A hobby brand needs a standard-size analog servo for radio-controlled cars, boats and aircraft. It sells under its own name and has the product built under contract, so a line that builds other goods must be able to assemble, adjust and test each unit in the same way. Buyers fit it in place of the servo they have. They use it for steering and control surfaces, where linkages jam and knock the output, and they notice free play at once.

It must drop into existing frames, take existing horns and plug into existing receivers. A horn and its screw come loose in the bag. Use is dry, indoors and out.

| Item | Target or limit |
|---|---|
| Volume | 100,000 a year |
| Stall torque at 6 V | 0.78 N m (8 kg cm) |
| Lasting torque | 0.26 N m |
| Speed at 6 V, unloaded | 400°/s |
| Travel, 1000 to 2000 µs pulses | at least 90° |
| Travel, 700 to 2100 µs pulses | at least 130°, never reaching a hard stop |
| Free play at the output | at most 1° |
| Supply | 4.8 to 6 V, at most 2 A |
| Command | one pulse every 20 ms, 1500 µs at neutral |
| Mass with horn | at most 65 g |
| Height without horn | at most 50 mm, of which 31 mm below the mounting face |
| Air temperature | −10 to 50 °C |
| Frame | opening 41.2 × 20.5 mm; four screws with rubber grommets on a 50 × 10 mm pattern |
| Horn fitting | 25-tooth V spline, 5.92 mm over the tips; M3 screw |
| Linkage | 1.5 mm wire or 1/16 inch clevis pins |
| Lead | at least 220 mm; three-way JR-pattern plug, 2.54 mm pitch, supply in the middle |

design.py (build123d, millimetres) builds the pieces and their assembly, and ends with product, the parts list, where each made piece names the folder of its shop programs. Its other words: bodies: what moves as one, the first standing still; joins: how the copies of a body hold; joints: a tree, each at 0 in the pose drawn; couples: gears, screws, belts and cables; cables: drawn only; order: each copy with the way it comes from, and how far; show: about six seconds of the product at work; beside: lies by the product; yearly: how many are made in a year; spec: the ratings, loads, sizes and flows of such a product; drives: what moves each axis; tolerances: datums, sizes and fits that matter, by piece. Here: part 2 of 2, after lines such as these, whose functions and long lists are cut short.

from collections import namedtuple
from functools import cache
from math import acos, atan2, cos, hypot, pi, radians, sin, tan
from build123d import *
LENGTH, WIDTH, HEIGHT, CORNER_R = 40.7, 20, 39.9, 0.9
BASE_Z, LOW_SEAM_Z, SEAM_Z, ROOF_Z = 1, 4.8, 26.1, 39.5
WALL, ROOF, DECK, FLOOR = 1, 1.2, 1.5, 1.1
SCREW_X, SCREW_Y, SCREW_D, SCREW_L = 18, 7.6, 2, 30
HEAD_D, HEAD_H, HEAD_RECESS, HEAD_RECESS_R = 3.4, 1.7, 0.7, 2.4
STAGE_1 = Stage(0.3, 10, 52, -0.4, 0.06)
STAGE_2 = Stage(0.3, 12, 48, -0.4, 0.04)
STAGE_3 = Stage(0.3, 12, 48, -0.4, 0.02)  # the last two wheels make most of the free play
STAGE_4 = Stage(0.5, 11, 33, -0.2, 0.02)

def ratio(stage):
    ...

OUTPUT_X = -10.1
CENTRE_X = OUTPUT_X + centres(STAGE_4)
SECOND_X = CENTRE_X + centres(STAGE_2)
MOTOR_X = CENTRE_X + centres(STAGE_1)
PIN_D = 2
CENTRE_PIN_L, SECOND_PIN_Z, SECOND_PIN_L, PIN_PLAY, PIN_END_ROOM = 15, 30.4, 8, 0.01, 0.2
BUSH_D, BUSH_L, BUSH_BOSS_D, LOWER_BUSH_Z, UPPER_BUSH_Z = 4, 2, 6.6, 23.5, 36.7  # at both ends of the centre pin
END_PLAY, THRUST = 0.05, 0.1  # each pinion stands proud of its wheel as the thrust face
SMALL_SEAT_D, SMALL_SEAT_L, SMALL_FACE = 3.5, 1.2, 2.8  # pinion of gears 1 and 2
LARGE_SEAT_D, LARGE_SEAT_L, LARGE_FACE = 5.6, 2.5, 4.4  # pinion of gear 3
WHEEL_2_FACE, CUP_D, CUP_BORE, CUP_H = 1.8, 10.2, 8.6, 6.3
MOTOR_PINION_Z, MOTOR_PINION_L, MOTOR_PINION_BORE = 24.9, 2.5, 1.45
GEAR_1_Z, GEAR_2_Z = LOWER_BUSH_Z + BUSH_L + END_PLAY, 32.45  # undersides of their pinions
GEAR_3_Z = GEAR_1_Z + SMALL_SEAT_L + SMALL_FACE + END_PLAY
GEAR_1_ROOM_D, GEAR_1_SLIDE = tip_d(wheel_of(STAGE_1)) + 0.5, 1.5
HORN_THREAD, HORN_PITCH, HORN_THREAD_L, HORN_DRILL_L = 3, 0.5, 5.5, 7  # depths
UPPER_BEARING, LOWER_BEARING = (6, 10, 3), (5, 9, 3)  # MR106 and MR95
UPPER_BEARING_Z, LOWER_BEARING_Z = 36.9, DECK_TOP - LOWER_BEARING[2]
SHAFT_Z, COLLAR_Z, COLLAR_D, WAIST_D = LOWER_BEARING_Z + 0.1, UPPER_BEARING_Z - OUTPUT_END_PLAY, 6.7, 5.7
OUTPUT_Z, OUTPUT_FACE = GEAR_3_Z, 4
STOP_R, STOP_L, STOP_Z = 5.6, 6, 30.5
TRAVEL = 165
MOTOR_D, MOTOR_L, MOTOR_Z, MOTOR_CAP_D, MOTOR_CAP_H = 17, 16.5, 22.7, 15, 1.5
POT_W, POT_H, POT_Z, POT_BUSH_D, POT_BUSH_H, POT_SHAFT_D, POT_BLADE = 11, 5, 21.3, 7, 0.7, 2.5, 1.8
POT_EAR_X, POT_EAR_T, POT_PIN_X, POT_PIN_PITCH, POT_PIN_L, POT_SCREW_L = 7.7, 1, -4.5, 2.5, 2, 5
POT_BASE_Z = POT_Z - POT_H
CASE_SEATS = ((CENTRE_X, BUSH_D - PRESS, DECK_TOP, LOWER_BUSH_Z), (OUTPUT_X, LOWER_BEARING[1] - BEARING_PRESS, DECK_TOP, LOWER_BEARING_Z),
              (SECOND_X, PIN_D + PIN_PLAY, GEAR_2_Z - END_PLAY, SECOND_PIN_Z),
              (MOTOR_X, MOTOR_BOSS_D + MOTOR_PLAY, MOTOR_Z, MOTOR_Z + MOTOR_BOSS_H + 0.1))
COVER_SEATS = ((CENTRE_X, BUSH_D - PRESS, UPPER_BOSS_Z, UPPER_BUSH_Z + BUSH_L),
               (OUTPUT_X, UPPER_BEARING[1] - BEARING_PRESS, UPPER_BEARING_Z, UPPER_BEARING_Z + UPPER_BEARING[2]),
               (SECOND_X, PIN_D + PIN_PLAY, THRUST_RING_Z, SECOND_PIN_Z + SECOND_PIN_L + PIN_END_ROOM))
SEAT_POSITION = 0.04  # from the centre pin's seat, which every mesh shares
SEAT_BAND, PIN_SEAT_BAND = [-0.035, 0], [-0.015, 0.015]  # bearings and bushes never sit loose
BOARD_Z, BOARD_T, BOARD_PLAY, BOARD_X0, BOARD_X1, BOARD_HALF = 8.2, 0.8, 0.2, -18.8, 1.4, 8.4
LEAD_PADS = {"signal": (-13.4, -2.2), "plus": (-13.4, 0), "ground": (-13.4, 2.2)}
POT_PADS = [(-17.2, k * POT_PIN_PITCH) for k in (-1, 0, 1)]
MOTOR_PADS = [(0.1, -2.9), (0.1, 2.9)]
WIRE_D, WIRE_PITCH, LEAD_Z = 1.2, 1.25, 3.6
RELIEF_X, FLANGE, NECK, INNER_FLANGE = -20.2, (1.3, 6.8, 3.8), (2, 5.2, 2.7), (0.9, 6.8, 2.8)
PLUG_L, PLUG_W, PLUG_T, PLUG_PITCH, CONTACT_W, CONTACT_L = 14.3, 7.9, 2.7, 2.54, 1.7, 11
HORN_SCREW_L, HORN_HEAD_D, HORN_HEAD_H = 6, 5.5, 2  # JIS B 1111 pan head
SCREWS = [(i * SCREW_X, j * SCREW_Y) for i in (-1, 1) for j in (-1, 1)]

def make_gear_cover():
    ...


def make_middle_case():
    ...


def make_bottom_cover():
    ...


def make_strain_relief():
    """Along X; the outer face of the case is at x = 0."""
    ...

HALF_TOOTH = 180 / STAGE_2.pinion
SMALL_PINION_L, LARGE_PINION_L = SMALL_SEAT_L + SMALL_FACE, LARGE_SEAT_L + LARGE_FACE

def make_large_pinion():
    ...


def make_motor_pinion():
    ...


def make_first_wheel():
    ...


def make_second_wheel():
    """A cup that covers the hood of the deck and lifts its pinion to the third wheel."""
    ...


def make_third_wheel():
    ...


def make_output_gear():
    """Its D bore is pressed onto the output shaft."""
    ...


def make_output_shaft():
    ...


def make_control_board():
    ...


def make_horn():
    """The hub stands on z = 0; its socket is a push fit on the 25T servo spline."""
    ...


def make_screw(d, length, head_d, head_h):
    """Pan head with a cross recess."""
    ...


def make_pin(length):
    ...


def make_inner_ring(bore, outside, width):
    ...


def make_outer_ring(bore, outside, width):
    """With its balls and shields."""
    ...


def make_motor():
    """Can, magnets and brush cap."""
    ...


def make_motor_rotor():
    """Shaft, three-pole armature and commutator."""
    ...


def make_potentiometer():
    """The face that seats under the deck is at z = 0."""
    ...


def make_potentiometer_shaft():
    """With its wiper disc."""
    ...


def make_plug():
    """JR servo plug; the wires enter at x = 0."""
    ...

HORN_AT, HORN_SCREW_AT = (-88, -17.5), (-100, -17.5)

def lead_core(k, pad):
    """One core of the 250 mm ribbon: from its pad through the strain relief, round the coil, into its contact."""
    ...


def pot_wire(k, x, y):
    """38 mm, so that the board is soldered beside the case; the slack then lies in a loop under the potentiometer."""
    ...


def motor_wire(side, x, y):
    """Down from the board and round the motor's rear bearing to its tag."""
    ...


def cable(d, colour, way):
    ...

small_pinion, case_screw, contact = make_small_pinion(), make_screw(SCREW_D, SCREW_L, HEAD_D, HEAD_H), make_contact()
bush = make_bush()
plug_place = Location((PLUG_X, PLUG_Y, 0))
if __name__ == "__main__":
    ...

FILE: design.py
    assembly = Compound(children=[
        Location() * make_middle_case(),  # Middle case-1
        Location() * make_gear_cover(),  # Gear cover-1
        Location() * make_bottom_cover(),  # Bottom cover-1
        *[Location((x, y, BASE_Z + HEAD_RECESS), (180, 0, 0)) * case_screw for x, y in SCREWS],  # Case screw
        Location((RELIEF_X, 0, LEAD_Z)) * make_strain_relief(),  # Strain relief-1
        Location((0, 0, BOARD_Z)) * make_control_board(),  # Control board-1
        Location((MOTOR_X, 0, MOTOR_Z)) * make_motor(),  # Motor-1
        Location((MOTOR_X, 0, MOTOR_Z)) * make_motor_rotor(),  # Motor rotor-1
        Location((MOTOR_X, 0, MOTOR_PINION_Z), (0, 0, 180 / STAGE_1.pinion)) * make_motor_pinion(),  # Motor pinion-1
        *[Location((CENTRE_X, 0, z)) * bush for z in (LOWER_BUSH_Z, UPPER_BUSH_Z)],  # Pin bush
        Location((CENTRE_X, 0, LOWER_BUSH_Z)) * make_pin(CENTRE_PIN_L),  # Centre pin-1
        Location((SECOND_X, 0, SECOND_PIN_Z)) * make_pin(SECOND_PIN_L),  # Second pin-1
        Location((CENTRE_X, 0, GEAR_1_Z), (0, 0, HALF_TOOTH)) * small_pinion,  # Small pinion-1
        Location((CENTRE_X, 0, GEAR_1_Z + THRUST)) * make_first_wheel(),  # First wheel-1
        Location((SECOND_X, 0, GEAR_2_Z), (0, 0, HALF_TOOTH)) * small_pinion,  # Small pinion-2
        Location((SECOND_X, 0, GEAR_2_Z + SMALL_SEAT_L - CUP_H)) * make_second_wheel(),  # Second wheel-1
        Location((CENTRE_X, 0, GEAR_3_Z + LARGE_PINION_L), (180, 0, 0)) * make_large_pinion(),  # Large pinion-1
        Location((CENTRE_X, 0, GEAR_3_Z + LARGE_FACE)) * make_third_wheel(),  # Third wheel-1
        Location((OUTPUT_X, 0, SHAFT_Z)) * make_output_shaft(),  # Output shaft-1
        Location((OUTPUT_X, 0, OUTPUT_Z)) * make_output_gear(),  # Output gear-1
        Location((OUTPUT_X - STOP_R, 0, STOP_Z)) * make_pin(STOP_L),  # Stop pin-1
        Location((OUTPUT_X, 0, UPPER_BEARING_Z)) * make_inner_ring(*UPPER_BEARING),  # Upper bearing inner ring-1
        Location((OUTPUT_X, 0, UPPER_BEARING_Z)) * make_outer_ring(*UPPER_BEARING),  # Upper bearing outer ring-1
        Location((OUTPUT_X, 0, LOWER_BEARING_Z)) * make_inner_ring(*LOWER_BEARING),  # Lower bearing inner ring-1
        Location((OUTPUT_X, 0, LOWER_BEARING_Z)) * make_outer_ring(*LOWER_BEARING),  # Lower bearing outer ring-1
        Location((OUTPUT_X, 0, POT_Z)) * make_potentiometer(),  # Potentiometer-1
        Location((OUTPUT_X, 0, POT_Z)) * make_potentiometer_shaft(),  # Potentiometer shaft-1
        Location((OUTPUT_X + POT_EAR_X, 0, POT_BASE_Z), (180, 0, 0)) * make_screw(SCREW_D, POT_SCREW_L, HEAD_D, HEAD_H),  # Potentiometer screw-1
        plug_place * make_plug(),  # Plug-1
        *[plug_place * Location((PLUG_L - 1 - CONTACT_L, k * PLUG_PITCH, PLUG_T / 2)) * contact for k in (-1, 0, 1)],  # Plug contact
        Location((*HORN_AT, 0), (0, 0, 45)) * make_horn(),  # Horn-1
        Location((*HORN_SCREW_AT, HORN_HEAD_H), (180, 0, 0)) * make_screw(HORN_THREAD, HORN_SCREW_L, HORN_HEAD_D, HORN_HEAD_H),  # Horn screw-1
    ])

CASE = {"material": "PBT-GF30", "finish": "#2b2b30 plastic"}
BRASS = {"material": "brass C360", "finish": "brass"}
STEEL = {"material": "alloy steel 42CrMo4", "finish": "steel"}  # quenched and tempered bar, cut as sold
MOTOR = {"bought": "brushed DC motor 17 x 18, 6 V, 18700 rpm, stall 4.7 mNm at 2 A, knurled 1.5 shaft", "material": "steel", "finish": "zinc steel"}
POT = {"bought": "servo potentiometer 5 kOhm, 220 degrees, 11 mm, flatted shaft", "material": "PBT-GF30"}
UPPER = {"bought": "ball bearing MR106ZZ 6x10x3", "material": "bearing steel 100Cr6", "finish": "steel"}
LOWER = {"bought": "ball bearing MR95ZZ 5x9x3", "material": "bearing steel 100Cr6", "finish": "steel"}
PLUG = {"bought": "power and signal lead, 250 mm of 26 AWG, with crimped JR servo plug, 3 sockets at 2.54 mm, 3 A"}


def forming_screw(length, thread):
    return {"bought": f"thread-forming screw for plastics {SCREW_D}x{length}, pan head, cross recess", "material": "steel", "finish": "nickel",
            "threads": [{"male": True, "d": SCREW_D, "pitch": -0.63, "from": [0, 0, thread - length], "to": [0, 0, -length]}]}


def hardened_pin(length):
    return {"bought": f"dowel pin {PIN_D}x{length}, hardened to 60 HRC and ground to h6", "material": "bearing steel 100Cr6", "finish": "steel"}


def located(seats):
    """Datums are the seam and the first seat; the other seats are held to these."""
    first, *others = [{"at": [x, 0, round((mouth + floor) / 2, 2)], "size": PIN_SEAT_BAND if x == SECOND_X else SEAT_BAND}
                      for x, _, mouth, floor in seats]
    return {"datums": [[0, (WALL - WIDTH) / 2, SEAM_Z], first["at"]], "features": [first, *[{**seat, "position": SEAT_POSITION} for seat in others]]}


def hinge(name, body, x, z, **more):
    return {"name": name, "type": "hinge", "on": "case", "moves": body, "at": [x, 0, z], "axis": [0, 0, 1], **more}


product = {
    "name": "Standard-size analog servo with metal gears",
    "yearly": 100000,
    "pieces": {
        "Middle case": {"folder": "middle_case", **CASE},
        "Gear cover": {"folder": "gear_cover", **CASE},
        "Bottom cover": {"folder": "bottom_cover", **CASE},
        "Strain relief": {"folder": "strain_relief", "material": "TPE", "finish": "#232326 plastic"},
        "Control board": {"folder": "control_board", "material": "FR4", "finish": "green"},
        "Motor pinion": {"folder": "motor_pinion", **BRASS},
        "Small pinion": {"folder": "small_pinion", **STEEL},
        "Large pinion": {"folder": "large_pinion", **STEEL},
        "First wheel": {"folder": "first_wheel", **BRASS},
        "Second wheel": {"folder": "second_wheel", **BRASS},
        "Third wheel": {"folder": "third_wheel", **STEEL},
        "Output gear": {"folder": "output_gear", **STEEL},
        "Output shaft": {"folder": "output_shaft", "material": "sintered steel", "finish": "steel"},
        "Horn": {"folder": "horn", "material": "PA6", "finish": "black plastic"},
        "Motor": {**MOTOR, "grams": 10},
        "Motor rotor": {**MOTOR, "finish": "copper", "grams": 5},
        "Potentiometer": {**POT, "finish": "black plastic", "grams": 1},
        "Potentiometer shaft": {**POT, "finish": "white plastic", "grams": 0.3},
        "Upper bearing inner ring": {**UPPER, "grams": 0.25},
        "Upper bearing outer ring": {**UPPER, "grams": 0.5},
        "Lower bearing inner ring": {**LOWER, "grams": 0.2},
        "Lower bearing outer ring": {**LOWER, "grams": 0.4},
        "Centre pin": hardened_pin(CENTRE_PIN_L),
        "Second pin": hardened_pin(SECOND_PIN_L),
        "Stop pin": hardened_pin(STOP_L),
        "Pin bush": {"bought": f"plain bush {PIN_D}x{BUSH_D}x{BUSH_L}, sintered bronze, oil-filled", "material": "sintered bronze", "finish": "bronze"},
        "Case screw": forming_screw(SCREW_L, 8),
        "Potentiometer screw": forming_screw(POT_SCREW_L, POT_SCREW_L),
        "Horn screw": {"bought": f"machine screw M{HORN_THREAD}x{HORN_SCREW_L}, JIS B 1111 pan head, cross recess", "material": "steel", "finish": "blackened steel"},
        "Plug": {**PLUG, "material": "PA6", "finish": "black plastic", "grams": 0.25},
        "Plug contact": {**PLUG, "material": "phosphor bronze", "finish": "gold", "grams": 0.08},
    },
    "bodies": {
        "case": ["Middle case-1"],
        "output": ["Output shaft-1", "Output gear-1", "Stop pin-1", "Upper bearing inner ring-1", "Lower bearing inner ring-1", "Potentiometer shaft-1"],
        "gear 3": ["Large pinion-1", "Third wheel-1"],
        "gear 2": ["Small pinion-2", "Second wheel-1"],
        "gear 1": ["Small pinion-1", "First wheel-1"],
        "rotor": ["Motor rotor-1", "Motor pinion-1"],
    },
    "joins": [
        ["Motor pinion-1", "Motor rotor-1", "press"],
        ["Small pinion-1", "First wheel-1", "press"],  # each wheel is hobbed on its toothed bore, so that it runs true
        ["Small pinion-2", "Second wheel-1", "press"],
        ["Large pinion-1", "Third wheel-1", "press"],
        ["Output shaft-1", "Output gear-1", "press"],
        ["Stop pin-1", "Output gear-1", "press"],
        ["Motor-1", "Middle case-1", "glue"],
        # These light fits only locate: once the case is shut, the gears keep bushes and bearings on the floors of their seats.
        # The two gear pins slip in by hand and are trapped between blind seats
        ["Pin bush-1", "Middle case-1", "press"],
        ["Pin bush-2", "Gear cover-1", "press"],
        ["Lower bearing outer ring-1", "Middle case-1", "press"],
        ["Upper bearing outer ring-1", "Gear cover-1", "press"],
    ],
    # The output's range is the controller's; the hard stops lie at 90 degrees each way.
    # The gears turn straight on their hardened pins, at 0.2 MPa m/s at most, in lithium grease, which is not drawn
    "joints": [
        hinge("output", "output", OUTPUT_X, UPPER_BEARING_Z, range=[-TRAVEL / 2, TRAVEL / 2]),
        hinge("gear 3", "gear 3", CENTRE_X, GEAR_3_Z + 2),
        hinge("gear 2", "gear 2", SECOND_X, GEAR_2_Z + 2),
        hinge("gear 1", "gear 1", CENTRE_X, GEAR_1_Z + 2),
        hinge("rotor", "rotor", MOTOR_X, MOTOR_Z),
    ],
    "couples": [
        {"follows": "gear 3", "drive": "output", "ratio": -ratio(STAGE_4), "between": ["Large pinion-1", "Output gear-1"]},
        {"follows": "gear 2", "drive": "gear 3", "ratio": -ratio(STAGE_3), "between": ["Small pinion-2", "Third wheel-1"]},
        {"follows": "gear 1", "drive": "gear 2", "ratio": -ratio(STAGE_2), "between": ["Small pinion-1", "Second wheel-1"]},
        {"follows": "rotor", "drive": "gear 1", "ratio": -ratio(STAGE_1), "between": ["Motor pinion-1", "First wheel-1"]},
    ],
    # 1.8 A x 2.35 mN m/A x 249.6 x 0.75 = 0.79 N m stalled, a third of it lasting; 18700 rpm / 249.6 = 450 degrees a second before friction
    "drives": [{"joint": "output", "by": ["Motor-1", "Motor rotor-1"], "rated": 0.26, "peak": 0.78, "speed": 400, "brake": False}],
    # One rail: 4.8 to 6 V from the receiver through the plug, 6 mA idle, 270 mA running, 1.8 A stalled (red and brown cores).
    # The orange core brings the command pulse to the board. Its 3.3 V regulator feeds the timer, the logic and the potentiometer, whose
    # three wires end on the board. Its MOSFET bridge (12 A) drives the motor through two red wires, at 1.8 A at most and 0.6 A in a long stall. There is no brake or stop button.
    "cables": [
        cable(WIRE_D, "#f08a24", lead_core(-1, LEAD_PADS["signal"])),
        cable(WIRE_D, "#c81e32", lead_core(0, LEAD_PADS["plus"])),
        cable(WIRE_D, "#43342f", lead_core(1, LEAD_PADS["ground"])),
        *[cable(1, "#c81e32", motor_wire(side, *pad)) for side, pad in zip((-1, 1), MOTOR_PADS)],
        *[cable(0.8, colour, pot_wire(k, *pad)) for k, pad, colour in zip((-1, 0, 1), POT_PADS, ("#202020", "#e8e8e0", "#c81e32"))],
    ],
    # The potentiometer goes in with its wires on. They and the lead, threaded through the strain relief, are soldered to the board
    # beside the case; the motor's tags stand out of the case and are soldered last. Neutral is trimmed before the bottom cover goes on
    "order": [
        {"group": "gear 1", "steps": [{"put": ["First wheel-1"]}, {"put": ["Small pinion-1"], "from": [0, 0, 1], "travel": 5}]},
        {"group": "gear 2", "steps": [{"put": ["Second wheel-1"]}, {"put": ["Small pinion-2"], "from": [0, 0, 1], "travel": 5}]},
        {"group": "gear 3", "steps": [{"put": ["Third wheel-1"]}, {"put": ["Large pinion-1"], "from": [0, 0, -1], "travel": 5}]},
        {"group": "output", "steps": [{"put": ["Output shaft-1"]}, {"put": ["Output gear-1"], "from": [0, 0, 1], "travel": 17},
                                      {"put": ["Stop pin-1"], "from": [0, 0, 1], "travel": 16}]},
        {"group": "motor", "steps": [{"put": ["Motor-1", "Motor rotor-1"]}, {"put": ["Motor pinion-1"], "from": [0, 0, 1], "travel": 6}]},
        {"group": "cover", "steps": [{"put": ["Gear cover-1"]}, {"put": ["Pin bush-2"], "from": [0, 0, -1], "travel": 14},
                                     {"put": ["Upper bearing outer ring-1", "Upper bearing inner ring-1"], "from": [0, 0, -1], "travel": 16}]},
        {"put": ["Middle case-1"]},
        {"put": ["Lower bearing inner ring-1", "Lower bearing outer ring-1"], "from": [0, 0, 1], "travel": 12},
        {"put": ["Pin bush-1"], "from": [0, 0, 1], "travel": 10},
        {"put": ["Potentiometer-1", "Potentiometer shaft-1"], "from": [0, 0, -1], "travel": 33},
        {"put": ["Potentiometer screw-1"], "from": [0, 0, -1], "travel": 22},
        {"put": ["Second pin-1"], "from": [0, 0, 1], "travel": 8},
        {"put": ["@gear 1"], "path": [[-GEAR_1_SLIDE, 0, 0], [0, 0, 14]]},
        {"put": ["Centre pin-1"], "from": [0, 0, 1], "travel": 16},
        {"put": ["@output"], "from": [0, 0, 1], "travel": 18},  # pushed onto the blade while a mandrel backs the potentiometer from below
        {"put": ["@motor"], "from": [0, 0, -1], "travel": 26},
        {"put": ["Control board-1"], "from": [0, 0, -1], "travel": 8},
        {"put": ["Strain relief-1"], "from": [0, 0, -1], "travel": 6},
        {"put": ["@gear 2"], "from": [0, 0, 1], "travel": 18},
        {"put": ["@gear 3"], "from": [0, 0, 1], "travel": 16},
        {"put": ["@cover"], "from": [0, 0, 1], "travel": 22},
        {"put": ["Bottom cover-1"], "from": [0, 0, -1], "travel": 10},
        {"put": [f"Case screw-{k}" for k in range(1, 5)], "from": [0, 0, -1], "travel": 33},
        {"put": ["Plug-1", "Plug contact-1", "Plug contact-2", "Plug contact-3"], "from": [0, 0, 1], "travel": 10},
        {"put": ["Horn-1"], "from": [0, 0, 1], "travel": 10},
        {"put": ["Horn screw-1"], "from": [0, 0, 1], "travel": 10},
    ],
    "beside": ["Horn-1", "Horn screw-1"],
    # One seat of each mesh is the datum, so a centre distance keeps within 0.02. Backlash and running play take that up at the
    # close limit, and the contact ratio stays over 1 at the wide one, with all play counted
    "tolerances": {"Middle case": located(CASE_SEATS), "Gear cover": located(COVER_SEATS)},
    "show": [{"move": {"output": 55}, "seconds": 1}, {"move": {"output": -55}, "seconds": 1.2}, {"move": {"output": TRAVEL / 2}, "seconds": 1.3},
             {"move": {"output": -TRAVEL / 2}, "seconds": 1.5}, {"move": {"output": 0}, "seconds": 1}],
    "spec": {"grams": 57, "volts": 6, "celsius": [-10, 50], "loads": [{"joint": "output", "newton_metres": 0.78}]},
}
